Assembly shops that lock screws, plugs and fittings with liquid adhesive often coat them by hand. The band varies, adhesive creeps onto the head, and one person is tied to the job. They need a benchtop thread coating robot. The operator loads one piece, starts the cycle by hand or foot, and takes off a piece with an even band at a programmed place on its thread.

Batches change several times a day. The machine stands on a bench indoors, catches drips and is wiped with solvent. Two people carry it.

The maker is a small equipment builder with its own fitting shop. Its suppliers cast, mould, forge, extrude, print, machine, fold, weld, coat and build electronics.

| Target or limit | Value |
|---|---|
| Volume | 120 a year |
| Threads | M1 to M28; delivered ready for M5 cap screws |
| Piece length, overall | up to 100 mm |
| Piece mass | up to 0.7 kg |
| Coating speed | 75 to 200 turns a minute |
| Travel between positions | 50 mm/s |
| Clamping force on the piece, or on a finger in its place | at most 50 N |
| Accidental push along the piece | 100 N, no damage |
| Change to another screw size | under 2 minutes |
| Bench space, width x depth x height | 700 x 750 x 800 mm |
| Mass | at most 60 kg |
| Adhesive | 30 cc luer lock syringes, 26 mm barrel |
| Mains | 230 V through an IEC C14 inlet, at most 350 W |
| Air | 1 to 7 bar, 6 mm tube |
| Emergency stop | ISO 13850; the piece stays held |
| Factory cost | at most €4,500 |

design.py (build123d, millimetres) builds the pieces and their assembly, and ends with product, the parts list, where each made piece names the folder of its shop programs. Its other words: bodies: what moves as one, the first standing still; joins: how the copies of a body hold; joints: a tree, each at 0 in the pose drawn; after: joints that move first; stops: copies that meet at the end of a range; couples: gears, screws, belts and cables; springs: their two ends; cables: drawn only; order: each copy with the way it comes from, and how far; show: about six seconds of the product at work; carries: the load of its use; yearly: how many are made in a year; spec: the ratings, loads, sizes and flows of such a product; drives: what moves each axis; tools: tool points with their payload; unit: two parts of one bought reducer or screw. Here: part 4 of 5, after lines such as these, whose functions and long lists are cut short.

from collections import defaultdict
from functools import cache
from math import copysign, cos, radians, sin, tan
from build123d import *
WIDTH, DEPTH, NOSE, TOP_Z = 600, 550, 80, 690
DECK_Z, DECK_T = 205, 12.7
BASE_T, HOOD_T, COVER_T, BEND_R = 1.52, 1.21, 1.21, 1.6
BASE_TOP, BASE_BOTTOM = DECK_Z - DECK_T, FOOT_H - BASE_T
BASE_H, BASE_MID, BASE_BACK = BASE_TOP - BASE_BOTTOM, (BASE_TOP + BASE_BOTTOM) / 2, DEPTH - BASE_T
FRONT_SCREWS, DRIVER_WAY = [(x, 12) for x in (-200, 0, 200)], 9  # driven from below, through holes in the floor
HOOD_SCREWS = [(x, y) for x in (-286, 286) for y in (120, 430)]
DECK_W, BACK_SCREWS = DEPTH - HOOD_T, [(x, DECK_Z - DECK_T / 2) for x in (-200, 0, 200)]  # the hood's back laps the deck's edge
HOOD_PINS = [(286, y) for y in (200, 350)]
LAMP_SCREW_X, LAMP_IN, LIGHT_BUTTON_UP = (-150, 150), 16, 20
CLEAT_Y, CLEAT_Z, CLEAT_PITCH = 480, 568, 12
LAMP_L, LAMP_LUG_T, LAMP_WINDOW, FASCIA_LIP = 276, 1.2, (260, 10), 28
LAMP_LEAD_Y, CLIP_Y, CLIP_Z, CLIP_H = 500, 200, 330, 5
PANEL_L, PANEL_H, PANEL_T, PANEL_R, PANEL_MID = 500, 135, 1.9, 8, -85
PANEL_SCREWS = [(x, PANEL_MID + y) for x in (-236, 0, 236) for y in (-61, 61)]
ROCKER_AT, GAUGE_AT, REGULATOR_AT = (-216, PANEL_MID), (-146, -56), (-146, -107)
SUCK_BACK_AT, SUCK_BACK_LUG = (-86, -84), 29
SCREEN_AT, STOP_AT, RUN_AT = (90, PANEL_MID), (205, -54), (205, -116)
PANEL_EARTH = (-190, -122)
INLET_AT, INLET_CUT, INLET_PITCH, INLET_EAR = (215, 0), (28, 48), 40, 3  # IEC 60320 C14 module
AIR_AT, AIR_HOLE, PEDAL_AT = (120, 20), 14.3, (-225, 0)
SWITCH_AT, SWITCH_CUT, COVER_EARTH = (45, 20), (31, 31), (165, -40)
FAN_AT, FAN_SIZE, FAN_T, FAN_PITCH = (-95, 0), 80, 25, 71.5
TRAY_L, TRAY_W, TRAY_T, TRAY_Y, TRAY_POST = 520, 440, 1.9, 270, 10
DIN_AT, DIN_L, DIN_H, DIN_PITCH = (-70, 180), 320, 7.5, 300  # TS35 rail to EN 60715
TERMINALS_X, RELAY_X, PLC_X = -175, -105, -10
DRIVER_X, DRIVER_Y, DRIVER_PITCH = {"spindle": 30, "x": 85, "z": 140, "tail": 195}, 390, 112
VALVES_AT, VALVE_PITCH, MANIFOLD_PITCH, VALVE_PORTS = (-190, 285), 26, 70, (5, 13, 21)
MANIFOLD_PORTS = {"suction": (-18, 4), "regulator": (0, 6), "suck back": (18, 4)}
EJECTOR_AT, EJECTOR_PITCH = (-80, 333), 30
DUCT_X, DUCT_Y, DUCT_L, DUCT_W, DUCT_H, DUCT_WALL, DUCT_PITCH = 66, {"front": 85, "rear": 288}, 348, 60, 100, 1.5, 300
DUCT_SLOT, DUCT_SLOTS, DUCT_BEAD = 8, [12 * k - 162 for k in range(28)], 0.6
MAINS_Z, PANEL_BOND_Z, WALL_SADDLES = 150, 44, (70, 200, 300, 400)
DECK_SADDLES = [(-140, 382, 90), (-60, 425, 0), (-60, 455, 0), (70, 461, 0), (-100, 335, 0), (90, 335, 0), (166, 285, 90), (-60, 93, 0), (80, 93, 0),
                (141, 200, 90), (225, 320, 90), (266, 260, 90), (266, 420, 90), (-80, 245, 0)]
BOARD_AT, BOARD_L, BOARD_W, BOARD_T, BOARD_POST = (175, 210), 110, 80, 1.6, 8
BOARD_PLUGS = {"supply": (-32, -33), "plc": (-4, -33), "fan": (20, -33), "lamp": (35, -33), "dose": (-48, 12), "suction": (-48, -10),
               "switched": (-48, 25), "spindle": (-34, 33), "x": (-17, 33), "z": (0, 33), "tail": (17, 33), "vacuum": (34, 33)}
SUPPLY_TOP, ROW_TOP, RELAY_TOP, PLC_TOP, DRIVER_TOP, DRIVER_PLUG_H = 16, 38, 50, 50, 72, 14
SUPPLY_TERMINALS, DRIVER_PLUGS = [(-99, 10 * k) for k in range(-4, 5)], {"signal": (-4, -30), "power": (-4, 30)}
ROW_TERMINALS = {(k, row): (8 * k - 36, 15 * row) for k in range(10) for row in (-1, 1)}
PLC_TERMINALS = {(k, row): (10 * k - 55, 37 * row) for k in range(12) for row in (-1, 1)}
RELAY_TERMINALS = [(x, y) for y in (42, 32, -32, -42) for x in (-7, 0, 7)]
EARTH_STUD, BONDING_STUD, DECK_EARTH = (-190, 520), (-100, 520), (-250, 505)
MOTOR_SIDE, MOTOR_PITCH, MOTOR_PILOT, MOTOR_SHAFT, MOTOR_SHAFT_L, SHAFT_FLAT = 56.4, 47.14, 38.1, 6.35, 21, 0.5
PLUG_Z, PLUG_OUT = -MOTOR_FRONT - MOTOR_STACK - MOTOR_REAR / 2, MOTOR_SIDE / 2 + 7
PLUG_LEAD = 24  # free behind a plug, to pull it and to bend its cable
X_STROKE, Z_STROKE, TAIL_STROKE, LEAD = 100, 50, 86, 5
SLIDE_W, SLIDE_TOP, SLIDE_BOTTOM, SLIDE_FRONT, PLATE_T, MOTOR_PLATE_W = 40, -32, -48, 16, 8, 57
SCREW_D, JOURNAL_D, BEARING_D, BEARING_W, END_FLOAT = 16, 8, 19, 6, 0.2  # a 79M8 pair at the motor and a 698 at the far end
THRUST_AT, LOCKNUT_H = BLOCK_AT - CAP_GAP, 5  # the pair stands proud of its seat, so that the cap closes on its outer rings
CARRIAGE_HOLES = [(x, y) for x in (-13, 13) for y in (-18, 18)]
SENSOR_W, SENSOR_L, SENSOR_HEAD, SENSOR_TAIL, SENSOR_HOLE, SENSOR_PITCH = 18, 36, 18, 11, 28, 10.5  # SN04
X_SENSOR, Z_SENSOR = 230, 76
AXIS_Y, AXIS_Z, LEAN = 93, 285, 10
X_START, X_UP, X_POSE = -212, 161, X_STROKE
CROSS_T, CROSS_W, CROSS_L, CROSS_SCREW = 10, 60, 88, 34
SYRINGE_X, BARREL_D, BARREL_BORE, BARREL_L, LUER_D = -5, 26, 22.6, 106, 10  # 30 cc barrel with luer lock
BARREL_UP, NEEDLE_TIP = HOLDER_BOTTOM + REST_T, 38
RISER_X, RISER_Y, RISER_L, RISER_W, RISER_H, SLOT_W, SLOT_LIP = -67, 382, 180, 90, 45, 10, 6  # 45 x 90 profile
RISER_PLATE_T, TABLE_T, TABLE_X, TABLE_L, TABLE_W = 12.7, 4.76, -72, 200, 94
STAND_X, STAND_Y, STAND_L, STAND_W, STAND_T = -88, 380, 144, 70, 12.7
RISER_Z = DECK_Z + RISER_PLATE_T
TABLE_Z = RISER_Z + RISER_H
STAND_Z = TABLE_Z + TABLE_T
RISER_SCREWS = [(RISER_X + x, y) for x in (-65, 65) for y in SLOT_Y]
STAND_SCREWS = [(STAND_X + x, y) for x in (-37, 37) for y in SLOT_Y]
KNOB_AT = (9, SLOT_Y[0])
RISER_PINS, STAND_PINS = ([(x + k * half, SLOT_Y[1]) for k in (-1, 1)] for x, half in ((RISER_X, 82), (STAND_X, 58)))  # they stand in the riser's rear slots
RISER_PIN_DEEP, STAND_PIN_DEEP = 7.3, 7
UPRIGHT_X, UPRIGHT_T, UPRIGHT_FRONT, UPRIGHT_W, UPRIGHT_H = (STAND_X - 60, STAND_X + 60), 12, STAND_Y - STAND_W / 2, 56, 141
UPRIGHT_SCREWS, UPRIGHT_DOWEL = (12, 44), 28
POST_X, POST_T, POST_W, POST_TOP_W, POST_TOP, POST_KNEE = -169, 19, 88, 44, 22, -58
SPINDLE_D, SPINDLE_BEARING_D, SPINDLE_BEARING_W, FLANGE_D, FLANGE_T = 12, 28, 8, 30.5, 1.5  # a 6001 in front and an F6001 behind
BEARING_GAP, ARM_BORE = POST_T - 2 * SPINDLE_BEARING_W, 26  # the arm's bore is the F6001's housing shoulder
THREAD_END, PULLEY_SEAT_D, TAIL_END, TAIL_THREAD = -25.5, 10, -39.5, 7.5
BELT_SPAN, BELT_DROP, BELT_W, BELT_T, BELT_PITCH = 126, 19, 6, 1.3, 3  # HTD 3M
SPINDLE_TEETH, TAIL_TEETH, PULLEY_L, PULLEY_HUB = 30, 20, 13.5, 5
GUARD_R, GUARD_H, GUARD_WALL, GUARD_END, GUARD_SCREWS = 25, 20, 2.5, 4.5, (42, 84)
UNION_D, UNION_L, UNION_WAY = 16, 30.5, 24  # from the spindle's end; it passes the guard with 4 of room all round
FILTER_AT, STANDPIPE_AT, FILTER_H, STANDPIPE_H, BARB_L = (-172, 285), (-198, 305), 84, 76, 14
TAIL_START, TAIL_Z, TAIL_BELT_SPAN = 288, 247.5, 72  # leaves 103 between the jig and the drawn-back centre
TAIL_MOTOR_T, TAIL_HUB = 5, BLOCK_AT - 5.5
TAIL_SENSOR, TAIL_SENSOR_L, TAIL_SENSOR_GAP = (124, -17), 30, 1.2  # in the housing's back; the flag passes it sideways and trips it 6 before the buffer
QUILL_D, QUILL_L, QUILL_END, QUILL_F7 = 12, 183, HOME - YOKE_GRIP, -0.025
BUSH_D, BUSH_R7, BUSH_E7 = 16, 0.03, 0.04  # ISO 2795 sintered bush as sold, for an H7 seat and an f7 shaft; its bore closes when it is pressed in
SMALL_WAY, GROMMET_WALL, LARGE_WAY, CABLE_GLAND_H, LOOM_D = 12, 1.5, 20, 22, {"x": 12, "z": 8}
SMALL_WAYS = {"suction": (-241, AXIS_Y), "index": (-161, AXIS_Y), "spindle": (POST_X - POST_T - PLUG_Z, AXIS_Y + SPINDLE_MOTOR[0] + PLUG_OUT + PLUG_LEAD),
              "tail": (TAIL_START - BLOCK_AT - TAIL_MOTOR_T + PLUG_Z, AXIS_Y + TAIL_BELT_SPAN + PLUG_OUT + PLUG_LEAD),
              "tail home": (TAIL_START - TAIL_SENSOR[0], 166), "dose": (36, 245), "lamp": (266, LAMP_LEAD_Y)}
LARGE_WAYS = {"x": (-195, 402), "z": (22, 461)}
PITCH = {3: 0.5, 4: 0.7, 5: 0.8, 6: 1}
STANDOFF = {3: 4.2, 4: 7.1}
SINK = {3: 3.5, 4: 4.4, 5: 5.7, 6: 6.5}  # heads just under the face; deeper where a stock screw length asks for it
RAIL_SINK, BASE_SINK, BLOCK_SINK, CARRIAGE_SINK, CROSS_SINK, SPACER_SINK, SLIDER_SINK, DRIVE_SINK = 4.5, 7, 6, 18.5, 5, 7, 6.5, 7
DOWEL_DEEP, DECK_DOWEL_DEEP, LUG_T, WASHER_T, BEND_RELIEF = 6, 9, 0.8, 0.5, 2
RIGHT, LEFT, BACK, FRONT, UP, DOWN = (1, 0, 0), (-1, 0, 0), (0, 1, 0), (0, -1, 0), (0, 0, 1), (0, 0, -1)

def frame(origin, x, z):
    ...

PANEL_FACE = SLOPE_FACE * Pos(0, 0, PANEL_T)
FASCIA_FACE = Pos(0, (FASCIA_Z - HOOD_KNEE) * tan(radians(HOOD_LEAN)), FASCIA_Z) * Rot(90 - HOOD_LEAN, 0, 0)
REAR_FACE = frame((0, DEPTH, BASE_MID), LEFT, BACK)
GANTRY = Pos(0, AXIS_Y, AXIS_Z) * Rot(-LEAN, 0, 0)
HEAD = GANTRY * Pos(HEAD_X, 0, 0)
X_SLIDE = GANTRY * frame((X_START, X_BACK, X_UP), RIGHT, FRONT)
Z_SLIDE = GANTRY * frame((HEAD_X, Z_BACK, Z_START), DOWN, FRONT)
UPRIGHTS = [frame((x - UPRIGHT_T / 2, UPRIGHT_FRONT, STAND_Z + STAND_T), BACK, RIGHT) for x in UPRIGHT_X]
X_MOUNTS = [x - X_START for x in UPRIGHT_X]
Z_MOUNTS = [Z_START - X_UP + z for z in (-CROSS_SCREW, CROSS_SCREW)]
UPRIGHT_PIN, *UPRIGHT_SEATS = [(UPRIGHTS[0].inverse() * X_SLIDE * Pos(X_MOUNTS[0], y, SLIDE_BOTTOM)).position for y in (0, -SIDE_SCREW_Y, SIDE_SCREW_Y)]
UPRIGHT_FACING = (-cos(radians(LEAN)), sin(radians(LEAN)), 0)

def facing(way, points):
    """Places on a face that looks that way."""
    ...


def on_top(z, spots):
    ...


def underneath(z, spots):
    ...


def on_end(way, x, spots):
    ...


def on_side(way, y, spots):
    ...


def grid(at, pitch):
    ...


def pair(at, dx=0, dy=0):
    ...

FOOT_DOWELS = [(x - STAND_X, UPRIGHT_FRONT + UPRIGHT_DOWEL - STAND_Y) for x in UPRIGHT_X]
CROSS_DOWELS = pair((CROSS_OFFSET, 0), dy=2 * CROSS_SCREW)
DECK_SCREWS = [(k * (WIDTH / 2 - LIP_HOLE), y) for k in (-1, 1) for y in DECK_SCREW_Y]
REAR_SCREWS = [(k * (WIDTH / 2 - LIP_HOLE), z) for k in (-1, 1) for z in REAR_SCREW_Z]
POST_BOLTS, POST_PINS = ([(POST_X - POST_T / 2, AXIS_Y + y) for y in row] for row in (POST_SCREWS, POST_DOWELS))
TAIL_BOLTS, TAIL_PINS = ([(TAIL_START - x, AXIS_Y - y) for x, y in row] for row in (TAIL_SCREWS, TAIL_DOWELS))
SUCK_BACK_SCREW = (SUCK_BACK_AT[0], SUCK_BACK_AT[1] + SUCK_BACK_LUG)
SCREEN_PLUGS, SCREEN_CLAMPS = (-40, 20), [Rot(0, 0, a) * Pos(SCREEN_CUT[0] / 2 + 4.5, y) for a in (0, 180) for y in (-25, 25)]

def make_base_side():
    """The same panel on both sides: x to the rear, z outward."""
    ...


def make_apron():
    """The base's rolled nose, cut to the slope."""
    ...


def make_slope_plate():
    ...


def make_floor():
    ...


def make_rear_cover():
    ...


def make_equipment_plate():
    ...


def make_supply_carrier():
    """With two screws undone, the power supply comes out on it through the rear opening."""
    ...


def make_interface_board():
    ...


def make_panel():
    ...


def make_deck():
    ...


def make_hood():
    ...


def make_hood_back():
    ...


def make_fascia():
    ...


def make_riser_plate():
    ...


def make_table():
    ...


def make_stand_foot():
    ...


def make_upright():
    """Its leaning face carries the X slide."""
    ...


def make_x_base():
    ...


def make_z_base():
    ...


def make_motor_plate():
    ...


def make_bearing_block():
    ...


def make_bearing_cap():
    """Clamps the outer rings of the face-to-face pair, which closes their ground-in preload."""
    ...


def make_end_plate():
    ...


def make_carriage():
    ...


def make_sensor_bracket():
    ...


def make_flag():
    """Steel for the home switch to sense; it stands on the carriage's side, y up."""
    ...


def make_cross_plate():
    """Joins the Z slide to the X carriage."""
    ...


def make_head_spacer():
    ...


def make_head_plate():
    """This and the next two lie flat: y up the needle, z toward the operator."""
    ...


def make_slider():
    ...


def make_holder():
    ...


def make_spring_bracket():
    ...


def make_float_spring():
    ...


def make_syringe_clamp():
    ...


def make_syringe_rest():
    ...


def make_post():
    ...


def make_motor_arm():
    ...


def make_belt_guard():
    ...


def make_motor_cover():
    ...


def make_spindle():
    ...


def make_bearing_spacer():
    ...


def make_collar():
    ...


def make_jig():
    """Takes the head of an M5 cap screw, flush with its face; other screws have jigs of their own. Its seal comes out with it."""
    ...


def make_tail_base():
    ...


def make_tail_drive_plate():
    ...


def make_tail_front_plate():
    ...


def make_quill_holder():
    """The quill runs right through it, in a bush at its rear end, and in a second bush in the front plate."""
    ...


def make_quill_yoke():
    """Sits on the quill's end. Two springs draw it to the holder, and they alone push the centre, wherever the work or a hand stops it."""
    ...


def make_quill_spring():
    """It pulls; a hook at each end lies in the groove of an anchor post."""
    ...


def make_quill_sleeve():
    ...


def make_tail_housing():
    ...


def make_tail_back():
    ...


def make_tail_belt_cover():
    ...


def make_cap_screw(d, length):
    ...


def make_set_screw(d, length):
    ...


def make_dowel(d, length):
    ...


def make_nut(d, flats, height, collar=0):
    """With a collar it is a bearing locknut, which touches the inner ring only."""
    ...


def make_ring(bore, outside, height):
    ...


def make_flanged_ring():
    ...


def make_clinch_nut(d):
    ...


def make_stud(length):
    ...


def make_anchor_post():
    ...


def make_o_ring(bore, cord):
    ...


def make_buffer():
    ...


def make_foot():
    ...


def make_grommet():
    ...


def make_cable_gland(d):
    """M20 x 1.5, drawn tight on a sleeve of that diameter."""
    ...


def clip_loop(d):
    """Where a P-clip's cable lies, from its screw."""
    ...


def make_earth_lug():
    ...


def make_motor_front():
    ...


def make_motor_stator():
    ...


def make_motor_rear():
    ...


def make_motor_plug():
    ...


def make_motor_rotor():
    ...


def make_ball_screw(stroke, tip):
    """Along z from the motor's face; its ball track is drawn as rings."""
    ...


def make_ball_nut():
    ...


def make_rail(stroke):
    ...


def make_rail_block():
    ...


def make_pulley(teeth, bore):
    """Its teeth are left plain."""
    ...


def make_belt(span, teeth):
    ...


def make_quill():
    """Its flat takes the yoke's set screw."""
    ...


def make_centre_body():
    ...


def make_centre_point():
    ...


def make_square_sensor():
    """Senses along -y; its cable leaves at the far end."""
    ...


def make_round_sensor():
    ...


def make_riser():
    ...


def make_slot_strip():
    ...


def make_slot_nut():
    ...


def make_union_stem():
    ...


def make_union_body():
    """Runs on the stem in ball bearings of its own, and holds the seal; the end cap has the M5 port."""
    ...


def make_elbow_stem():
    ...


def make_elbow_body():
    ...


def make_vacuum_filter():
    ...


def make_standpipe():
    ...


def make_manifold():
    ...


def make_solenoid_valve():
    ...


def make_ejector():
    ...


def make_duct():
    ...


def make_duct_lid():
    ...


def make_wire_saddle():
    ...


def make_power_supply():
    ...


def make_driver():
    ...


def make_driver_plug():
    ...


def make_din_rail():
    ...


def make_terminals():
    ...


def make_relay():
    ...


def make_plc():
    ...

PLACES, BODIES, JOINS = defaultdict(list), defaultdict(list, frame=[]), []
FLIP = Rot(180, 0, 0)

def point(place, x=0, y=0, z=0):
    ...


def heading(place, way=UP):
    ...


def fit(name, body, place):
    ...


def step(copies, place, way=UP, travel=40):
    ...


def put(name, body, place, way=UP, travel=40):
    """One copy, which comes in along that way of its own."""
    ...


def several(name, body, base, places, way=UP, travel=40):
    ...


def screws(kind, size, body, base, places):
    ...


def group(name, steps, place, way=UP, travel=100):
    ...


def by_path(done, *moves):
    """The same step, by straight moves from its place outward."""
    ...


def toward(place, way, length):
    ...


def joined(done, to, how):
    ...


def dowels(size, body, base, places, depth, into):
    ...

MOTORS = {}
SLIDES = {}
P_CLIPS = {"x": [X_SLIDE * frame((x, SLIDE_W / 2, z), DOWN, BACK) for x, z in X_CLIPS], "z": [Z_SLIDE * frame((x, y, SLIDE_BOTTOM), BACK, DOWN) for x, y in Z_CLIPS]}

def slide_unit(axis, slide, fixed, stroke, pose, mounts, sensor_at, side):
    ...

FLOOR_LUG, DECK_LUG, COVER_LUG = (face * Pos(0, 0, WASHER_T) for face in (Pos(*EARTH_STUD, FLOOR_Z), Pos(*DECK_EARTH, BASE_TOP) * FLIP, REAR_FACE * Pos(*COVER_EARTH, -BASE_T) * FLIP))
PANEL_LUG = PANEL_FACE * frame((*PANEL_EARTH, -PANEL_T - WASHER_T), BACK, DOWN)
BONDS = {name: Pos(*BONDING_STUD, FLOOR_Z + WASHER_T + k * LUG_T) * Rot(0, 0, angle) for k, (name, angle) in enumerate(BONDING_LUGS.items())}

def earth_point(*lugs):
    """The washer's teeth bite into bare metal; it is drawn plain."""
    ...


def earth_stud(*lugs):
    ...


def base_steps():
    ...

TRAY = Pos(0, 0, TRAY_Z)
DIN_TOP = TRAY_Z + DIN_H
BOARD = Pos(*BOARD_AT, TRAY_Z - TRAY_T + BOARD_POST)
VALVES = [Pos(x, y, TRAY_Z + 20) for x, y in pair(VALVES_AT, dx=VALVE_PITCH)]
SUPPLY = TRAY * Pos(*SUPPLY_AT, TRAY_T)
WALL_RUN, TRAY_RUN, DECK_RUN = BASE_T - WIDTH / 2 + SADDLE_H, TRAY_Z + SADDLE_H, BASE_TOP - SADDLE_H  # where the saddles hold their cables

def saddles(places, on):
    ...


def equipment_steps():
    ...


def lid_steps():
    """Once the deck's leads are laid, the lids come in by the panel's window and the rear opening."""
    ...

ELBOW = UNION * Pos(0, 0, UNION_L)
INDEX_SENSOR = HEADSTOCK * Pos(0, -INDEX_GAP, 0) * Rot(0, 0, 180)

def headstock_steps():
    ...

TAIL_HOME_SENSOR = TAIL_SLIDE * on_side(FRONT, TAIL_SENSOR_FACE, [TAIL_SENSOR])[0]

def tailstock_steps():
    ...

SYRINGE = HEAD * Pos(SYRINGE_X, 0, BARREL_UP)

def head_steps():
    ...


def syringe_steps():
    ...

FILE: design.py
def gantry_steps():
    riser, foot = Pos(RISER_X, RISER_Y, RISER_Z + RISER_H / 2), Pos(STAND_X, STAND_Y, STAND_Z)
    nuts = [Pos(x, y, TABLE_Z) for x, y in STAND_SCREWS + [KNOB_AT]] + [Pos(x, y, RISER_Z) * FLIP for x, y in RISER_SCREWS]
    steps = [put("Riser", "frame", riser),
             *[put("Slot nut", "frame", nut, RIGHT, RISER_L) for nut in sorted(nuts, key=lambda p: p.position.X)],
             put("Slot strip", "frame", riser * frame((0, -RISER_W / 2, 0), RIGHT, FRONT), RIGHT, RISER_L + 5),
             *[joined(put("Riser cap", "frame", riser * frame((k * RISER_L / 2, 0, 0), BACK, (k, 0, 0))), "Riser-1", "press") for k in (-1, 1)],
             put("Table", "frame", Pos(TABLE_X, RISER_Y, TABLE_Z)),
             put("Clamp knob", "frame", Pos(*KNOB_AT, STAND_Z)),
             *group("stand", [put("Stand foot", "frame", foot),
                              dowels("10x16", "frame", Pos(), underneath(STAND_Z, STAND_PINS), STAND_PIN_DEEP, "Stand foot"),
                              dowels("5x16", "frame", foot, on_top(STAND_T, FOOT_DOWELS), DECK_DOWEL_DEEP, "Stand foot"),
                              *[done for upright in UPRIGHTS for done in (put("Upright", "frame", upright, BACK),
                                                                          dowels("3x10", "frame", upright, facing(UPRIGHT_FACING, [UPRIGHT_PIN]), DOWEL_DEEP, "Upright"))],
                              screws("Cap", "M5x16", "frame", Pos(), underneath(STAND_Z + SINK[5], [(x, UPRIGHT_FRONT + y) for x in UPRIGHT_X for y in UPRIGHT_SCREWS]))], foot),
             screws("Cap", "M6x20", "frame", Pos(), on_top(STAND_Z + STAND_T - SINK[6], STAND_SCREWS)),
             *slide_unit("x", X_SLIDE, "frame", X_STROKE, X_POSE, X_MOUNTS, X_SENSOR, 1)]
    top = SLIDES["x"]["top"]
    return steps + [*group("cross plate", [put("Cross plate", "x carriage", top), dowels("3x10", "x carriage", top, on_top(CROSS_T, CROSS_DOWELS), DOWEL_DEEP, "Cross plate")], top),
                    screws("Cap", "M4x12", "x carriage", top, on_top(CROSS_T - CROSS_SINK, CARRIAGE_HOLES)),
                    *slide_unit("z", Z_SLIDE, "x carriage", Z_STROKE, 0, Z_MOUNTS, Z_SENSOR, -1),
                    *head_steps()]


def deck_steps():
    deck, filter_at = Pos(0, 0, DECK_Z), Pos(*FILTER_AT, DECK_Z)
    steps = [put("Deck", "frame", deck),
             dowels("5x16", "frame", deck, on_top(0, POST_PINS + TAIL_PINS + HOOD_PINS), DECK_DOWEL_DEEP, "Deck"),
             dowels("10x24", "frame", deck, on_top(0, RISER_PINS), RISER_PIN_DEEP, "Deck"),
             joined(several("Grommet", "frame", deck, on_top(0, SMALL_WAYS.values()), DOWN), "Deck-1", "snap"),
             *[put(f"{axis.title()} cable gland", "frame", deck * Pos(*at)) for axis, at in LARGE_WAYS.items()],
             step([fit("Vacuum filter", "frame", filter_at), fit("Filter fitting", "frame", filter_at * Pos(0, 0, FILTER_H))], deck),
             put("Standpipe", "frame", Pos(*STANDPIPE_AT, DECK_Z)),
             *group("headstock", headstock_steps(), deck),
             screws("Cap", "M6x25", "frame", deck, underneath(-DECK_T, POST_BOLTS)),
             *group("tailstock", tailstock_steps(), deck),
             screws("Cap", "M6x20", "frame", deck, underneath(-DECK_T, TAIL_BOLTS)),
             put("Riser plate", "frame", Pos(RISER_X, RISER_Y, DECK_Z)),
             *group("gantry", gantry_steps(), deck),
             screws("Cap", "M6x35", "frame", deck, underneath(-DECK_T, RISER_SCREWS)),
             *earth_point(DECK_LUG),
             screws("Button", "M4x8", "frame", DECK_LUG, [Pos(0, 0, LUG_T)]),
             saddles([Pos(x, y, BASE_TOP) * Rot(0, 0, angle) * FLIP for x, y, angle in DECK_SADDLES], "Deck-1")]
    return [*group("deck", steps, deck), screws("Countersunk", "M5x20", "frame", deck, on_top(0, DECK_SCREWS)),
            several("Cap screw M4x8", "frame", Pos(), underneath(BASE_TOP - BASE_T, FRONT_SCREWS), UP, BASE_TOP)]  # straight up through the floor


def on_panel(at):
    return PANEL_FACE * Pos(*at)


def panel_steps():
    behind, screen, gauge = Pos(0, 0, -PANEL_T) * FLIP, on_panel(SCREEN_AT), on_panel(GAUGE_AT)
    steps = [put("Panel", "frame", PANEL_FACE),
             joined(put("Panel stud", "frame", on_panel(PANEL_EARTH) * FLIP, DOWN), "Panel-1", "press"),
             *earth_stud(PANEL_LUG),
             step([fit(f"Screen {part}", "frame", screen) for part in ("case", "frame", "glass")], screen, UP, 50),
             *[put("Screen clamp", "frame", screen * c, RIGHT, 10) for c in SCREEN_CLAMPS],
             screws("Cap", "M4x16", "frame", screen, [c * Pos(0, 0, -PANEL_T - 16) * FLIP for c in SCREEN_CLAMPS]),
             step([fit(name, "frame", on_panel(ROCKER_AT)) for name in ("Mains switch", "Rocker")], PANEL_FACE),
             step([*[fit(f"Gauge {part}", "frame", gauge) for part in ("case", "dial", "lens")], fit("Gauge pointer", "frame", gauge * Rot(0, 0, 215))], gauge),
             put("Gauge nut", "frame", gauge * behind),
             put("Regulator", "frame", on_panel(REGULATOR_AT), DOWN),
             put("Regulator nut", "frame", on_panel(REGULATOR_AT)),
             put("Suck back valve", "frame", on_panel(SUCK_BACK_AT), DOWN),
             put("Panel nut M12", "frame", on_panel(SUCK_BACK_AT)),
             screws("Button", "M5x8", "frame", PANEL_FACE, on_top(0, [SUCK_BACK_SCREW])),
             put("Stop disc", "frame", on_panel(STOP_AT)),
             put("Stop button", "frame", on_panel(STOP_AT)),
             put("Stop contacts", "frame", on_panel(STOP_AT), DOWN),
             put("Run button", "frame", on_panel(RUN_AT)),
             put("Panel nut M16", "frame", on_panel(RUN_AT) * behind)]
    JOINS.append(["Mains switch-1", "Panel-1", "snap"])
    JOINS.extend([f"Gauge {part}-1", "Gauge case-1", "press"] for part in ("dial", "lens", "pointer"))  # the gauge comes whole, and its pointer turns
    return [*group("panel", steps, PANEL_FACE), screws("Button", "M4x8", "frame", PANEL_FACE, on_top(0, PANEL_SCREWS))]


def on_rear(at):
    return REAR_FACE * Pos(*at)


def rear_steps():
    behind, inlet, fan = Pos(0, 0, -BASE_T) * FLIP, pair(INLET_AT, dx=INLET_PITCH), grid(FAN_AT, (FAN_PITCH, FAN_PITCH))
    steps = [put("Rear cover", "frame", REAR_FACE),
             joined(put("Earth stud", "frame", on_rear(COVER_EARTH) * FLIP, DOWN), "Rear cover-1", "press"),
             *earth_stud(COVER_LUG),
             joined(put("Vacuum switch", "frame", on_rear(SWITCH_AT)), "Rear cover-1", "snap"),
             put("Mains inlet", "frame", on_rear(INLET_AT), DOWN),
             screws("Button", "M3x8", "frame", REAR_FACE, on_top(0, inlet)),
             several("Nut M3", "frame", REAR_FACE, underneath(-BASE_T - INLET_EAR, inlet), UP, 60),
             put("Fan", "frame", on_rear(FAN_AT) * Pos(0, 0, -BASE_T), DOWN),
             screws("Button", "M4x30", "frame", REAR_FACE, on_top(0, fan)),
             several("Nut M4", "frame", REAR_FACE, underneath(-BASE_T - FAN_T, fan)),
             put("Air inlet", "frame", on_rear(AIR_AT)),
             put("Panel nut M14", "frame", on_rear(AIR_AT) * behind),
             put("Pedal socket", "frame", on_rear(PEDAL_AT)),
             put("Panel nut M16", "frame", on_rear(PEDAL_AT) * behind)]
    return [*group("rear", steps, REAR_FACE), screws("Button", "M4x8", "frame", REAR_FACE, on_top(0, REAR_SCREWS))]


LAMP, LIGHT_BUTTON = FASCIA_FACE * Pos(0, HOOD_T, -LAMP_IN), FASCIA_FACE * Pos(0, LIGHT_BUTTON_UP)
CLEAT, *CLIPS = (frame((WIDTH / 2 - HOOD_T, y, z), way, LEFT) for y, z, way in ((CLEAT_Y, CLEAT_Z, BACK), (LAMP_LEAD_Y, CLIP_Z, UP), (CLIP_Y, CLEAT_Z, BACK)))


def hood_steps():
    steps = [put("Hood", "frame", Pos()),
             joined(put("Hood back", "frame", Pos(), BACK, 60), "Hood-1", "weld"),  # spot welds on the laps, stitched round the top
             joined(put("Fascia", "frame", FASCIA_FACE, FRONT, 40) | {"from": list(FRONT)}, "Hood-1", "weld"),  # TIG, ground flush
             put("Light button", "frame", LIGHT_BUTTON),
             put("Panel nut M16", "frame", LIGHT_BUTTON * Pos(0, 0, -HOOD_T) * FLIP),
             by_path(put("Lamp", "frame", LAMP), toward(LAMP, BACK, 2), toward(LAMP, DOWN, 40), (0, 0, DECK_Z - TOP_Z)),
             screws("Button", "M3x6", "frame", FASCIA_FACE, on_side(FRONT, 0, [(x, -LAMP_IN) for x in LAMP_SCREW_X])),
             by_path(several("Nut M3", "frame", LAMP, on_side(BACK, LAMP_LUG_T, [(x, 0) for x in LAMP_SCREW_X])), toward(LAMP, BACK, 6), (0, 40, 0), (0, 0, DECK_Z - TOP_Z)),
             put("Cable cleat", "frame", CLEAT),
             screws("Button", "M3x6", "frame", Pos(), on_end(RIGHT, WIDTH / 2, pair((CLEAT_Y, CLEAT_Z), dy=CLEAT_PITCH))),
             joined(several("Cable clip", "frame", Pos(), CLIPS), "Hood-1", "glue")]
    return [*group("hood", steps, Pos(), UP, 450),
            several("Earthing screw", "frame", Pos(), on_side(BACK, DEPTH, BACK_SCREWS), UP, 14),
            by_path(screws("Button", "M4x8", "frame", Pos(), on_top(DECK_Z + HOOD_T, HOOD_SCREWS)), (0, 0, 20), (0, -WIDTH, 0))]


ORDER = base_steps() + equipment_steps() + deck_steps() + lid_steps() + panel_steps() + rear_steps() + syringe_steps() + hood_steps()


# ---------------------------------------------------------------- cables and hoses
# A cable with several cores is drawn as one line, to one of its terminals

BLACK_SHEATH, GREY_SHEATH, RED_CORE, EARTH_CORE, BLUE_TUBE = "black rubber", "grey plastic", "#b8281e plastic", "#8fb030 plastic", "#3a78c8 plastic"


def station(body, at, way):
    return [body, [round(v, 1) for v in at], [round(v, 3) for v in Vector(way).normalized()]]


def draped(body, points, start=None, end=None):
    """Stations of a cable that hangs freely through these points."""
    spots = [Vector(*p) for p in points]
    ways = [start or spots[1] - spots[0], *[(b - a).normalized() + (c - b).normalized() for a, b, c in zip(spots, spots[1:], spots[2:])], end or spots[-1] - spots[-2]]
    return [station(body, at, way) for at, way in zip(spots, ways)]


def laid(d, corners, bend=6, body="frame"):
    """Stations of a cable that runs straight from corner to corner, and bends there at so many diameters."""
    spots = [Vector(*p) for p in corners]
    legs = [b - a for a, b in zip(spots, spots[1:])]
    wanted = [0, *[bend * d * tan(radians(a.get_angle(b)) / 2) for a, b in zip(legs, legs[1:])], 0]
    room = [min(1, (leg.length - 1) / (a + b)) for leg, a, b in zip(legs, wanted, wanted[1:])]
    stations = [station(body, spots[0], legs[0])]
    for k in range(1, len(legs)):
        back = wanted[k] * min(room[k - 1], room[k])
        stations += [station(body, spots[k] - legs[k - 1].normalized() * back, legs[k - 1]), station(body, spots[k] + legs[k].normalized() * back, legs[k])]
    return stations + [station(body, spots[-1], legs[-1])]


def cable(d, finish, *stretches):
    return {"d": d, "finish": finish, "through": [s for stretch in stretches for s in stretch]}


def lead(place, at, way=UP, length=0):
    """A terminal, and the end of the straight piece that leaves it."""
    return [point(place, *at)] + ([point(place * Pos(*at), *(length * v for v in way))] if length else [])


def across(start, end, height, *via):
    """Corners from one terminal to another, by a level run at that height in the base."""
    return [*start, (*start[-1][:2], height), *[(x, y, height) for x, y in via], (*end[-1][:2], height), *reversed(end)]


def wire(d, finish, start, end, height, *via):
    return cable(d, finish, laid(d, across(start, end, height, *via)))


def nearest_slot(x):
    return min((DUCT_X + slot for slot in DUCT_SLOTS), key=lambda slot: abs(slot - x))


def ducted(d, finish, duct, lane, height, start, end):
    """A cable along a lane of a duct, in and out by the nearest slot or an open end. Corners without a z lie at the lane's height."""
    start, end = ([(*corner, height)[:3] for corner in corners] for corners in (start, end))
    middle, turns = DUCT_Y[duct], []
    for x, y, _ in (start[-1], end[-1]):
        if abs(x - DUCT_X) < DUCT_L / 2 + 5:
            x += (nearest_slot(x) - x) * (middle + lane - y) / (middle + copysign(DUCT_W / 2, y - middle) - y)
        turns.append((x, middle + lane, height))
    return cable(d, finish, laid(d, [*start, *turns, *reversed(end)], 3.5))


def risen(terminal):
    return [*terminal, terminal[-1][:2]]


def to_panel(terminal):
    return [*terminal, (nearest_slot(terminal[-1][0]), DUCT_Y["front"] - DUCT_W / 2 - 12)]


def to_driver(terminal, aside, height):
    """Up beside the rear duct, and over the driver to its plug."""
    spot = (nearest_slot(terminal[0][0] + aside), DUCT_Y["rear"] + DUCT_W / 2 + 15)
    return [*terminal, (*terminal[0][:2], height), (*spot, height), spot]


def through_deck(way):
    return [(*LARGE_WAYS[way], DECK_Z - 12) if way in LARGE_WAYS else (*SMALL_WAYS[way], DECK_Z - 4)]


def behind_panel(at, x, y, depth, length=30):
    return lead(on_panel(at), (x, y, -depth), DOWN, length)


def behind_rear(at, x, y, depth, length=25):
    return lead(on_rear(at), (x, y, -depth), DOWN, length)


def supply_screw(k):
    return lead(SUPPLY, (*SUPPLY_TERMINALS[k], SUPPLY_TOP))


def terminal(k, row):
    return lead(Pos(TERMINALS_X, DIN_AT[1], DIN_TOP), (*ROW_TERMINALS[k, row], ROW_TOP))


def relay_screw(k):
    return lead(Pos(RELAY_X, DIN_AT[1], DIN_TOP), (*RELAY_TERMINALS[k], RELAY_TOP))


def plc_screw(k, row):
    return lead(Pos(PLC_X, DIN_AT[1], DIN_TOP), (*PLC_TERMINALS[k, row], PLC_TOP))


def driver_screw(axis, plug, along=0):
    return lead(TRAY * Pos(DRIVER_X[axis], DRIVER_Y + along), (*DRIVER_PLUGS[plug], DRIVER_TOP + DRIVER_PLUG_H))


def board_plug(name):
    return lead(BOARD, (*BOARD_PLUGS[name], BOARD_T + 7))


def valve_port(valve, k, length):
    return lead(VALVES[valve], (0, -26, VALVE_PORTS[k]), FRONT, length)


def motor_plug(axis, length=0):
    return lead(MOTORS[axis]["place"], (-PLUG_OUT, 0, PLUG_Z), LEFT, length)


def sensor_tail(place, length=0):
    return lead(place, (0, SENSOR_L, SENSOR_TAIL / 2), BACK, length)


def leaning(x, y, z):
    return point(GANTRY, x, y, z)


def mains_cables():
    earth, deck, cover, panel = (lead(lug, (16, 0, 2), RIGHT, 18) for lug in (FLOOR_LUG, DECK_LUG, COVER_LUG, PANEL_LUG))
    bond = {name: lead(lug, (16, 0, 2), RIGHT, 18) for name, lug in BONDS.items()}
    high, low = MAINS_Z + 3.3, MAINS_Z - 3.3
    return [cable(6, GREY_SHEATH, laid(6, [*behind_rear(INLET_AT, 0, 8, 52), (WALL_RUN, 435, high), (WALL_RUN, 45, high), *reversed(behind_panel(ROCKER_AT, -5.5, 6, 29))], 4)),
            cable(6, GREY_SHEATH, laid(6, [*behind_panel(ROCKER_AT, 5.5, -6, 29), (WALL_RUN, 45, low), (WALL_RUN, 335, low), (*supply_screw(0)[0][:2], low), *supply_screw(0)], 4)),
            cable(3, EARTH_CORE, laid(3, [*behind_rear(INLET_AT, -8, -14, 52, 14), (-207, 484, 55), (earth[1][0], EARTH_STUD[1], 55), *reversed(earth)])),
            wire(3, EARTH_CORE, bond["supply"], supply_screw(2), 72, (-150, 440), (-190, 385)),
            wire(3, EARTH_CORE, bond["deck"], deck, 150),
            wire(3, EARTH_CORE, bond["cover"], cover, 38),
            cable(3, EARTH_CORE, laid(3, [*bond["panel"], *[(x, y, PANEL_BOND_Z) for x, y in (bond["panel"][1][:2], (-130, 474), (WALL_RUN, 474), (WALL_RUN, 20))], (-200, 14, 60),
                                          point(PANEL_LUG, 34, 0, 34), *reversed(panel)]))]


def control_cables():
    def to_rear(terminal, *run):
        """Out of a duct's right end, and back through the saddles on the equipment plate."""
        return [*terminal, *[(x, y, TRAY_RUN + z) for x, y, z in run]]

    def to_valve(valve, lane):
        coil = lead(VALVES[valve], (0, 0, 64), UP, 20 + 5 * (1 - valve))
        return [*coil, (-135 - 10 * valve, DUCT_Y["rear"] + lane, coil[1][2])]

    feeds = zip(DRIVER_X, map(relay_screw, (0, 1, 2, 4)))
    supply, row = supply_screw(7), terminal(0, 1)
    return [cable(6, RED_CORE, laid(6, [*supply, (*supply[0][:2], 80), (-248, 390, 80), (-248, 340, TRAY_RUN), (-248, 275, TRAY_RUN), (-248, 235, 100), (*row[0][:2], 100), *row], 4)),
            wire(5, RED_CORE, terminal(3, 1), relay_screw(3), 112),
            *[ducted(4, RED_CORE, "rear", 12 - 4 * k, 97 + 4.5 * k, risen(screw), to_driver(driver_screw(axis, "power", -10), 12, 146)) for k, (axis, screw) in enumerate(feeds)],
            *[ducted(3.5, GREY_SHEATH, "rear", -4 - 3.5 * k, 94 + 4 * k, risen(plc_screw(2 * k + 3, 1)), to_driver(driver_screw(axis, "signal"), 0, 136)) for k, axis in enumerate(DRIVER_X)],
            ducted(3.5, RED_CORE, "rear", -14, 115, risen(relay_screw(5)), risen(board_plug("switched"))),
            ducted(3, BLACK_SHEATH, "rear", 0, 84, risen(board_plug("dose")), to_valve(0, 0)),
            ducted(3, BLACK_SHEATH, "rear", 4, 80, risen(board_plug("suction")), to_valve(1, 4)),
            ducted(3, BLACK_SHEATH, "rear", 0, TRAY_RUN + 4, risen(board_plug("vacuum")),
                   to_rear(behind_rear(SWITCH_AT, 0, -9, 28), (-20, 478, 4), (251, 478, 4), (251, 330, 4))),
            ducted(3, BLACK_SHEATH, "rear", 6, TRAY_RUN + 4, risen(board_plug("fan")),
                   to_rear(behind_rear(FAN_AT, -38, 20, 26.5, 18), (145, 474, 4), (245, 474, 4), (245, 330, 4))),
            ducted(4, RED_CORE, "front", 12, 97, risen(terminal(7, -1)), risen(plc_screw(0, -1))),
            ducted(3.5, RED_CORE, "front", 8, 90, risen(terminal(9, -1)), risen(board_plug("supply"))),
            ducted(4, RED_CORE, "front", -12, 93, risen(terminal(5, -1)), to_panel(behind_panel(SCREEN_AT, SCREEN_PLUGS[0], 0, 40, 20))),
            ducted(4, GREY_SHEATH, "front", -8, 97, risen(plc_screw(2, -1)), to_panel(behind_panel(SCREEN_AT, SCREEN_PLUGS[1], 0, 40, 20))),
            ducted(5, GREY_SHEATH, "front", 8, 101, risen(plc_screw(11, -1)), risen(board_plug("plc"))),
            *[ducted(3.5, BLACK_SHEATH, "front", -4 * k, 115 - 4 * k, risen(relay_screw(screw)), to_panel(behind_panel(STOP_AT, x, 11, 42, 16))) for k, (screw, x) in enumerate(((6, -8), (8, 8)))],
            ducted(3, BLACK_SHEATH, "front", -8, 107, risen(relay_screw(10)), to_panel(behind_panel(RUN_AT, -4, 0, 24))),
            ducted(3, BLACK_SHEATH, "front", 14, 103, risen(relay_screw(11)), risen(plc_screw(5, -1))),
            ducted(3, BLACK_SHEATH, "front", -12, 103, risen(plc_screw(7, -1)), to_panel(behind_panel(RUN_AT, 4, 0, 24))),
            ducted(3.5, BLACK_SHEATH, "front", 2, 95, risen(plc_screw(9, -1)), [*to_rear(behind_rear(PEDAL_AT, 0, 0, 14), (248, 455, -2), (248, 200, -2)), (256, 125)])]


def moving_cables():
    gland = {axis: [station("frame", (*at, z), DOWN) for z in (DECK_Z + CABLE_GLAND_H + 2, DECK_Z - 10)] for axis, at in LARGE_WAYS.items()}
    x_clips, z_clips = ([point(clip, *clip_loop(d)) for clip in reversed(P_CLIPS[axis])] for axis, d in (("x", 3), ("z", LOOM_D["z"])))
    wrap = [(-207, 377, 373), (-204, 385, 331), (-196, 393, 298), (-195, 399, 259)]
    arch = [leaning(6, 159, 268), z_clips[1], (5, 305, 560), (7, 311, 592), (24, 327, 613), (64, 365, 560), (84, 392, 490)]
    fall = [station("frame", (32, 455, 262), (-0.5, 0.3, -0.8)), *gland["z"]]
    x_sensor, z_sensor = sensor_tail(SLIDES["x"]["sensor"]), sensor_tail(SLIDES["z"]["sensor"])
    rise, back = heading(GANTRY), heading(GANTRY, BACK)
    low, high = DECK_RUN - 3, DECK_RUN + 3
    return [wire(5, BLACK_SHEATH, motor_plug("spindle", PLUG_LEAD), driver_screw("spindle", "power", 5), low, (-140, 425)),
            wire(5, BLACK_SHEATH, motor_plug("tail", PLUG_LEAD), driver_screw("tail", "power", 5), low, (225, 270), (225, 370)),
            cable(LOOM_D["x"], BLACK_SHEATH, draped("frame", wrap), gland["x"]),
            cable(5, BLACK_SHEATH, draped("frame", [*motor_plug("x"), (-236, 371, 399), *wrap], back), gland["x"], laid(5, across(through_deck("x"), driver_screw("x", "power", 5), low, (-150, 455), (20, 455)))),
            cable(3, BLACK_SHEATH, draped("frame", [*x_sensor, leaning(4, 218, 240), leaning(-20, 232, 212)], rise), [station("frame", (x + 6, y, z), LEFT) for x, y, z in x_clips],
                  draped("frame", [(-150, 361.5, 425), (-191, 370, 412), *wrap], LEFT), gland["x"],
                  laid(3, across(through_deck("x"), board_plug("x"), high, (-195, 335), (163, 335), (163, 270)))),
            cable(LOOM_D["z"], BLACK_SHEATH, draped("x carriage", [leaning(6, 159, 212), z_clips[0], *arch]), fall),
            cable(5, BLACK_SHEATH, draped("x carriage", [*motor_plug("z"), *arch[4:]], back), fall, laid(5, across(through_deck("z"), driver_screw("z", "power", 5), low, (100, 461)))),
            cable(3, BLACK_SHEATH, draped("x carriage", [*z_sensor, leaning(-97, 143, 229), leaning(-78, 161, 232), leaning(-30, 162, 238), *arch], LEFT), fall,
                  laid(3, across(through_deck("z"), board_plug("z"), DECK_RUN, (22, 339), (169, 339), (169, 270)))),
            cable(3, BLACK_SHEATH, draped("frame", [*sensor_tail(INDEX_SENSOR), (*SMALL_WAYS["index"], DECK_Z + 2)], DOWN, DOWN),
                  laid(3, across(through_deck("index"), board_plug("spindle"), DECK_RUN, (141, AXIS_Y)))),
            wire(2.5, BLACK_SHEATH, [point(TAIL_HOME_SENSOR, z=TAIL_SENSOR_L), (*SMALL_WAYS["tail home"], TAIL_Z + TAIL_SENSOR[1])], board_plug("tail"), DECK_RUN)]


def lamp_cables():
    wall = [*across(board_plug("lamp"), [(*SMALL_WAYS["lamp"], 235)], DECK_RUN, (266, 220)), point(CLIPS[0], -40, 0, CLIP_H), point(CLIPS[0], CLEAT_Z - CLIP_Z, 0, CLIP_H),
            point(CLIPS[1], -60, 0, CLIP_H), (268, 130, 664)]
    plus, minus = (lead(LAMP, (LAMP_L / 2, 6.5, z), RIGHT, 36) for z in (-3, 3))
    return [cable(2, "white plastic", laid(2, [*wall, *reversed(lead(LIGHT_BUTTON, (-4, 0, -22), DOWN, 30))])),
            cable(2, "white plastic", laid(2, [*lead(LIGHT_BUTTON, (4, 0, -22), DOWN, 16), point(LAMP, LAMP_L / 2 + 36, 14, -24), *reversed(plus)])),
            cable(2, "white plastic", laid(2, [*wall, *reversed(minus)]))]


def hoses():
    manifold, ejector = TRAY * Pos(*VALVES_AT), TRAY * Pos(*EJECTOR_AT)
    outlet = {name: lead(manifold, (x, -26, 10), FRONT, 22) for name, (x, _) in MANIFOLD_PORTS.items()}
    loop = [point(SYRINGE, z=BARREL_L + 27), (-3, 150, 509), (25, 200, 465)]
    return [cable(6, BLUE_TUBE, laid(6, [*behind_rear(AIR_AT, 0, 0, 22, 40), (-190, 420, BASE_MID + 20), (-190, 338, BASE_MID + 20), *reversed(lead(manifold, (0, 28, 12), BACK, 25))])),
            cable(6, BLUE_TUBE, laid(6, [*outlet["regulator"], (-238.5, 212, TRAY_RUN - 3), (-238.5, 110, TRAY_RUN - 3), *reversed(behind_panel(REGULATOR_AT, -12, 0, 56))])),
            cable(4, BLUE_TUBE, laid(4, [*outlet["suck back"], (-127, 232, 44), (-127, 50, 44), *reversed(behind_panel(SUCK_BACK_AT, 0, 0, 30))])),
            cable(4, BLUE_TUBE, laid(4, [*behind_panel(REGULATOR_AT, 0, 12, 56, 20), *reversed(behind_panel(GAUGE_AT, 0, 0, 34, 42))])),
            cable(4, BLUE_TUBE, laid(4, [*behind_panel(REGULATOR_AT, 12, 0, 56, 20), (-232, 110, TRAY_RUN + 3), (-232, 215, TRAY_RUN + 3), *reversed(valve_port(0, 0, 20))])),
            cable(4, BLUE_TUBE, laid(4, [*behind_panel(SUCK_BACK_AT, 0, 18, 30), (-128, 50, 84), (-128, 225, 84), *reversed(valve_port(0, 1, 32))])),
            cable(4, BLUE_TUBE, laid(4, [*outlet["suction"], *reversed(valve_port(1, 0, 22))])),
            wire(4, BLUE_TUBE, valve_port(1, 2, 18), lead(ejector, (-24, 0, 24)), 100),
            cable(4, "clear", draped("syringe", loop, heading(GANTRY), (0.1, 0.45, -0.9)), [station("frame", (*SMALL_WAYS["dose"], DECK_Z + 8), (0.2, 0, -1))],
                  laid(4, across(through_deck("dose"), valve_port(0, 2, 18), DECK_RUN, (-110, SMALL_WAYS["dose"][1])))),
            cable(6, BLACK_SHEATH, draped("frame", [point(ELBOW, 24, 0, 8), (*SMALL_WAYS["suction"], DECK_Z + 6)], DOWN, DOWN),
                  laid(6, across(through_deck("suction"), [(*STANDPIPE_AT, BASE_TOP - BARB_L)], 145, (-247, 240)))),
            wire(4, BLACK_SHEATH, [(*STANDPIPE_AT, DECK_Z + STANDPIPE_H)], [(*FILTER_AT, DECK_Z + FILTER_H + 4)], DECK_Z + FILTER_H + 21),
            wire(4, BLACK_SHEATH, lead(ejector, (0, 0, 24)), behind_rear(SWITCH_AT, 0, 6, 36, 20), 96),
            wire(4, BLACK_SHEATH, [(*FILTER_AT, BASE_TOP - 4)], lead(ejector, (24, 0, 24)), 145)]


CABLES = mains_cables() + control_cables() + moving_cables() + lamp_cables() + hoses()

# ---------------------------------------------------------------- the product

ALUMINIUM, STAINLESS, SHEET = "aluminium 6061-T6", "stainless steel 304", "steel DC01"
WHITE, CLEAR, BLACK, STEEL = "#e2e1e0 paint", "aluminium", "black anodised", "stainless steel"
STEPPER = "stepper motor NEMA 23 x 54, 1.8 degrees, 24 V 2.8 A, 1.1 N m, with plug"
DRIVER = "microstep driver 24 V 4.2 A with plug-in terminals"
BALL_SCREW = "ball screw SFS1605, 16 x 5, with flanged nut and machined ends"
THRUST_BEARING = "angular contact ball bearing 79M8, 8 x 19 x 6, of a matched face-to-face pair for 2.15 kN of thrust"
FLANGED_BEARING = "flanged ball bearing F6001-2RS, 12 x 28 x 8"
ROTARY_UNION = "rotary union M5 for vacuum, with ball bearings, 1500 rpm"
WIRING_DUCT = "slotted wiring duct 60 x 100 with snap-on lid"
COUPLING = "jaw coupling 20 x 25, bores 6.35, 2 N m"
LIVE_CENTRE = "live centre 20 mm with ball bearings, 10 mm shank"
VALVE_BLOCK = "air manifold that carries two body-ported 3/2 solenoid valves, 24 V 2.5 W"
FILTER = "vacuum filter 10 micron, bulkhead M10 x 1"
THROTTLE = "banjo throttle elbow M5 for 6 mm tube"
SCREEN = "touch screen 5 inch, 24 V 5 W"
MAINS_SWITCH = "snap-in rocker switch, two-pole, 250 V 16 A"
GAUGE = "pressure gauge 40 mm, 0 to 10 bar, panel mount"
SYRINGE_SET = "syringe barrel 30 cc with piston and air adapter"
SCREW_STANDARDS = {"Cap": "ISO4762", "Button": "ISO7380", "Countersunk": "ISO10642", "Set": "ISO4026"}
RUNNING_TORQUE, HOLDING_TORQUE, SCREW_EFFICIENCY = 0.55, 1.1, 0.9
DRIVER_CURRENT = {"x": 1, "z": 1, "tail": 0.5}  # share of the motor's 2.8 A; torque follows it
THRUST = round(2 * 3.1416 * SCREW_EFFICIENCY * 1000 / LEAD)  # N for each N m at the motor
CLOSED, PRESSED, COAT_START, COAT_DOWN, COAT_TURNS = 50, 30, -66, 35, 8
NEEDLE = point(HEAD, SYRINGE_X, 0, NEEDLE_TIP)


def male(d, pitch, z0, z1):
    return {"male": True, "d": d, "pitch": pitch, "from": [0, 0, z0], "to": [0, 0, z1]}


def female(d, pitch, z0, z1):
    return {**male(d, pitch, z0, z1), "male": False}


def tapped_holes(d, places, depth):
    return [{"male": False, "d": d, "pitch": PITCH[d], "from": point(p), "to": point(p, z=-depth)} for p in places]


FINE_THREADS = {"Spindle": [male(SPINDLE_D, 1, THREAD_END, 1.5 - POST_T)]}


def made(name, material, finish):
    return {name: {"folder": name.lower().replace(" ", "_"), "material": material, "finish": finish, **({"threads": FINE_THREADS[name]} if name in FINE_THREADS else {})}}


def bought(what, finish="steel", **more):
    return {"bought": what, "finish": finish, **more}


def hinge(name, on, place, **more):
    return {"name": name, "type": "hinge", "on": on, "moves": name, "at": point(place), "axis": heading(place), **more}


if __name__ == "__main__":
    assembly = Compound(children=[
        PLACES["Floor"][0] * make_floor(),  # Floor-1
        *[place * make_base_side() for place in PLACES["Base side"]],  # Base side
        PLACES["Apron"][0] * make_apron(),  # Apron-1
        PLACES["Slope plate"][0] * make_slope_plate(),  # Slope plate-1
        PLACES["Equipment plate"][0] * make_equipment_plate(),  # Equipment plate-1
        PLACES["Supply carrier"][0] * make_supply_carrier(),  # Supply carrier-1
        PLACES["Interface board"][0] * make_interface_board(),  # Interface board-1
        PLACES["Deck"][0] * make_deck(),  # Deck-1
        PLACES["Post"][0] * make_post(),  # Post-1
        PLACES["Spindle"][0] * make_spindle(),  # Spindle-1
        PLACES["Bearing spacer"][0] * make_bearing_spacer(),  # Bearing spacer-1
        PLACES["Motor arm"][0] * make_motor_arm(),  # Motor arm-1
        PLACES["Belt guard"][0] * make_belt_guard(),  # Belt guard-1
        PLACES["Motor cover"][0] * make_motor_cover(),  # Motor cover-1
        PLACES["Collar"][0] * make_collar(),  # Collar-1
        PLACES["Jig"][0] * make_jig(),  # Jig-1
        PLACES["Tail base"][0] * make_tail_base(),  # Tail base-1
        PLACES["Tail drive plate"][0] * make_tail_drive_plate(),  # Tail drive plate-1
        *[place * make_carriage() for place in PLACES["Carriage"]],  # Carriage
        *[place * make_bearing_cap() for place in PLACES["Bearing cap"]],  # Bearing cap
        PLACES["Tail front plate"][0] * make_tail_front_plate(),  # Tail front plate-1
        PLACES["Quill holder"][0] * make_quill_holder(),  # Quill holder-1

        PLACES["Quill yoke"][0] * make_quill_yoke(),  # Quill yoke-1
        *[place * make_quill_spring() for place in PLACES["Quill spring"]],  # Quill spring
        PLACES["Quill sleeve"][0] * make_quill_sleeve(),  # Quill sleeve-1
        PLACES["Tail back"][0] * make_tail_back(),  # Tail back-1
        PLACES["Tail housing"][0] * make_tail_housing(),  # Tail housing-1
        PLACES["Tail belt cover"][0] * make_tail_belt_cover(),  # Tail belt cover-1
        PLACES["Riser plate"][0] * make_riser_plate(),  # Riser plate-1
        PLACES["Table"][0] * make_table(),  # Table-1
        PLACES["Stand foot"][0] * make_stand_foot(),  # Stand foot-1
        *[place * make_upright() for place in PLACES["Upright"]],  # Upright
        PLACES["X base"][0] * make_x_base(),  # X base-1
        *[place * make_bearing_block() for place in PLACES["Bearing block"]],  # Bearing block
        *[place * make_end_plate() for place in PLACES["End plate"]],  # End plate
        *[place * make_motor_plate() for place in PLACES["Motor plate"]],  # Motor plate
        *[place * make_flag() for place in PLACES["Flag"]],  # Flag
        *[place * make_sensor_bracket() for place in PLACES["Sensor bracket"]],  # Sensor bracket
        PLACES["Cross plate"][0] * make_cross_plate(),  # Cross plate-1
        PLACES["Z base"][0] * make_z_base(),  # Z base-1
        PLACES["Head spacer"][0] * make_head_spacer(),  # Head spacer-1
        PLACES["Head plate"][0] * make_head_plate(),  # Head plate-1
        PLACES["Slider"][0] * make_slider(),  # Slider-1
        PLACES["Spring bracket"][0] * make_spring_bracket(),  # Spring bracket-1
        PLACES["Float spring"][0] * make_float_spring(),  # Float spring-1
        PLACES["Holder"][0] * make_holder(),  # Holder-1
        PLACES["Syringe clamp"][0] * make_syringe_clamp(),  # Syringe clamp-1
        PLACES["Syringe rest"][0] * make_syringe_rest(),  # Syringe rest-1
        PLACES["Panel"][0] * make_panel(),  # Panel-1
        PLACES["Rear cover"][0] * make_rear_cover(),  # Rear cover-1
        PLACES["Hood"][0] * make_hood(),  # Hood-1
        PLACES["Hood back"][0] * make_hood_back(),  # Hood back-1
        PLACES["Fascia"][0] * make_fascia(),  # Fascia-1
        *[place * make_clinch_nut(6) for place in PLACES["Clinch nut M6"]],  # Clinch nut M6
        *[place * make_ring(4, STANDOFF[4], TRAY_POST) for place in PLACES["Standoff M4"]],  # Standoff M4
        *[place * make_stud(12) for place in PLACES["Earth stud"]],  # Earth stud
        *[place * make_clinch_nut(5) for place in PLACES["Clinch nut M5"]],  # Clinch nut M5
        *[place * make_clinch_nut(4) for place in PLACES["Clinch nut M4"]],  # Clinch nut M4
        *[place * make_foot() for place in PLACES["Foot"]],  # Foot
        *[place * make_ring(4.3, 8, WASHER_T) for place in PLACES["Toothed washer"]],  # Toothed washer
        *[place * make_earth_lug() for place in PLACES["Earth lug"]],  # Earth lug
        *[place * make_nut(4, 7, 3.2) for place in PLACES["Nut M4"]],  # Nut M4
        *[place * make_ring(3, STANDOFF[3], BOARD_POST) for place in PLACES["Standoff M3"]],  # Standoff M3
        PLACES["Power supply"][0] * make_power_supply(),  # Power supply-1
        PLACES["DIN rail"][0] * make_din_rail(),  # DIN rail-1
        PLACES["PLC"][0] * make_plc(),  # PLC-1
        PLACES["Stop relay"][0] * make_relay(),  # Stop relay-1
        PLACES["Terminal row"][0] * make_terminals(),  # Terminal row-1
        *[place * make_driver() for place in PLACES["Stepper driver"]],  # Stepper driver
        *[place * make_driver_plug() for place in PLACES["Driver plug"]],  # Driver plug
        PLACES["Valve manifold"][0] * make_manifold(),  # Valve manifold-1
        *[place * make_solenoid_valve() for place in PLACES["Solenoid valve"]],  # Solenoid valve
        PLACES["Ejector"][0] * make_ejector(),  # Ejector-1
        *[place * make_duct() for place in PLACES["Wiring duct"]],  # Wiring duct
        *[place * make_duct_lid() for place in PLACES["Duct lid"]],  # Duct lid
        *[place * make_wire_saddle() for place in PLACES["Wire saddle"]],  # Wire saddle
        *[place * make_dowel(5, 16) for place in PLACES["Dowel 5x16"]],  # Dowel 5x16
        *[place * make_dowel(SLOT_W, 16) for place in PLACES["Dowel 10x16"]],  # Dowel 10x16
        *[place * make_dowel(SLOT_W, 24) for place in PLACES["Dowel 10x24"]],  # Dowel 10x24
        *[place * make_grommet() for place in PLACES["Grommet"]],  # Grommet
        PLACES["X cable gland"][0] * make_cable_gland(LOOM_D["x"]),  # X cable gland-1
        PLACES["Z cable gland"][0] * make_cable_gland(LOOM_D["z"]),  # Z cable gland-1
        PLACES["Vacuum filter"][0] * make_vacuum_filter(),  # Vacuum filter-1
        PLACES["Filter fitting"][0] * make_ring(4, 10, 4),  # Filter fitting-1
        PLACES["Standpipe"][0] * make_standpipe(),  # Standpipe-1
        PLACES["Nose bearing outer"][0] * make_ring(17.7, SPINDLE_BEARING_D, SPINDLE_BEARING_W),  # Nose bearing outer-1
        PLACES["Nose bearing inner"][0] * make_ring(SPINDLE_D, 17.1, SPINDLE_BEARING_W),  # Nose bearing inner-1
        PLACES["Spindle bearing outer"][0] * make_flanged_ring(),  # Spindle bearing outer-1
        PLACES["Spindle bearing inner"][0] * make_ring(SPINDLE_D, 17.1, SPINDLE_BEARING_W),  # Spindle bearing inner-1
        PLACES["Wave washer"][0] * make_ring(22, 27.6, BEARING_GAP),  # Wave washer-1
        PLACES["Locknut M12"][0] * make_nut(12, 17, 6, 16.5),  # Locknut M12-1
        *[place * make_motor_front() for place in PLACES["Motor front cap"]],  # Motor front cap
        *[place * make_motor_stator() for place in PLACES["Motor stator"]],  # Motor stator
        *[place * make_motor_rear() for place in PLACES["Motor rear cap"]],  # Motor rear cap
        *[place * make_motor_plug() for place in PLACES["Motor plug"]],  # Motor plug
        *[place * make_motor_rotor() for place in PLACES["Motor rotor"]],  # Motor rotor
        PLACES["Spindle pulley"][0] * make_pulley(SPINDLE_TEETH, PULLEY_SEAT_D),  # Spindle pulley-1
        PLACES["Spindle motor pulley"][0] * make_pulley(SPINDLE_TEETH, MOTOR_SHAFT),  # Spindle motor pulley-1
        PLACES["Spindle belt"][0] * make_belt(BELT_SPAN, SPINDLE_TEETH),  # Spindle belt-1
        PLACES["Union stem"][0] * make_union_stem(),  # Union stem-1
        PLACES["Union body"][0] * make_union_body(),  # Union body-1
        PLACES["Union ring"][0] * make_ring(UNION_D - 0.5, UNION_WAY, GUARD_END),  # Union ring-1
        PLACES["Elbow stem"][0] * make_elbow_stem(),  # Elbow stem-1
        PLACES["Elbow body"][0] * make_elbow_body(),  # Elbow body-1
        PLACES["Target screw"][0] * make_cap_screw(4, 5),  # Target screw-1
        *[place * make_square_sensor() for place in PLACES["Square sensor"]],  # Square sensor
        PLACES["Jig seal"][0] * make_o_ring(5.5, 1.5),  # Jig seal-1
        PLACES["Tail rail"][0] * make_rail(TAIL_STROKE),  # Tail rail-1
        *[place * make_rail_block() for place in PLACES["Rail block"]],  # Rail block
        PLACES["Tail ball screw"][0] * make_ball_screw(TAIL_STROKE, TAIL_HUB - PULLEY_L),  # Tail ball screw-1
        *[place * make_ball_nut() for place in PLACES["Ball nut"]],  # Ball nut
        *[place * make_set_screw(6, 6) for place in PLACES["Grease plug"]],  # Grease plug
        *[place * make_ring(12, BEARING_D, BEARING_W) for place in PLACES["Thrust bearing outer"]],  # Thrust bearing outer
        *[place * make_ring(JOURNAL_D, 11.5, BEARING_W) for place in PLACES["Thrust bearing inner"]],  # Thrust bearing inner
        *[place * make_buffer() for place in PLACES["Buffer"]],  # Buffer
        *[place * make_dowel(3, 10) for place in PLACES["Dowel 3x10"]],  # Dowel 3x10
        *[place * make_dowel(3, 8) for place in PLACES["Dowel 3x8"]],  # Dowel 3x8
        *[place * make_nut(8, 12, LOCKNUT_H, 11.4) for place in PLACES["Locknut M8"]],  # Locknut M8
        *[place * make_ring(12, BEARING_D, BEARING_W) for place in PLACES["End bearing outer"]],  # End bearing outer
        *[place * make_ring(JOURNAL_D, 11.5, BEARING_W) for place in PLACES["End bearing inner"]],  # End bearing inner
        *[place * make_ring(QUILL_D + BUSH_E7, BUSH_D + BUSH_R7, PLATE_T) for place in PLACES["Quill bush"]],  # Quill bush
        PLACES["Quill"][0] * make_quill(),  # Quill-1
        *[place * make_anchor_post() for place in PLACES["Anchor post"]],  # Anchor post
        PLACES["Live centre"][0] * make_centre_body(),  # Live centre-1
        PLACES["Centre point"][0] * make_centre_point(),  # Centre point-1
        PLACES["Round sensor"][0] * make_round_sensor(),  # Round sensor-1
        *[place * make_nut(8, 13, 4) for place in PLACES["Thin nut M8"]],  # Thin nut M8
        *[place * make_pulley(TAIL_TEETH, MOTOR_SHAFT) for place in PLACES["Tail pulley"]],  # Tail pulley
        PLACES["Tail belt"][0] * make_belt(TAIL_BELT_SPAN, TAIL_TEETH),  # Tail belt-1
        PLACES["Riser"][0] * make_riser(),  # Riser-1
        *[place * make_slot_nut() for place in PLACES["Slot nut"]],  # Slot nut
        PLACES["Slot strip"][0] * make_slot_strip(),  # Slot strip-1
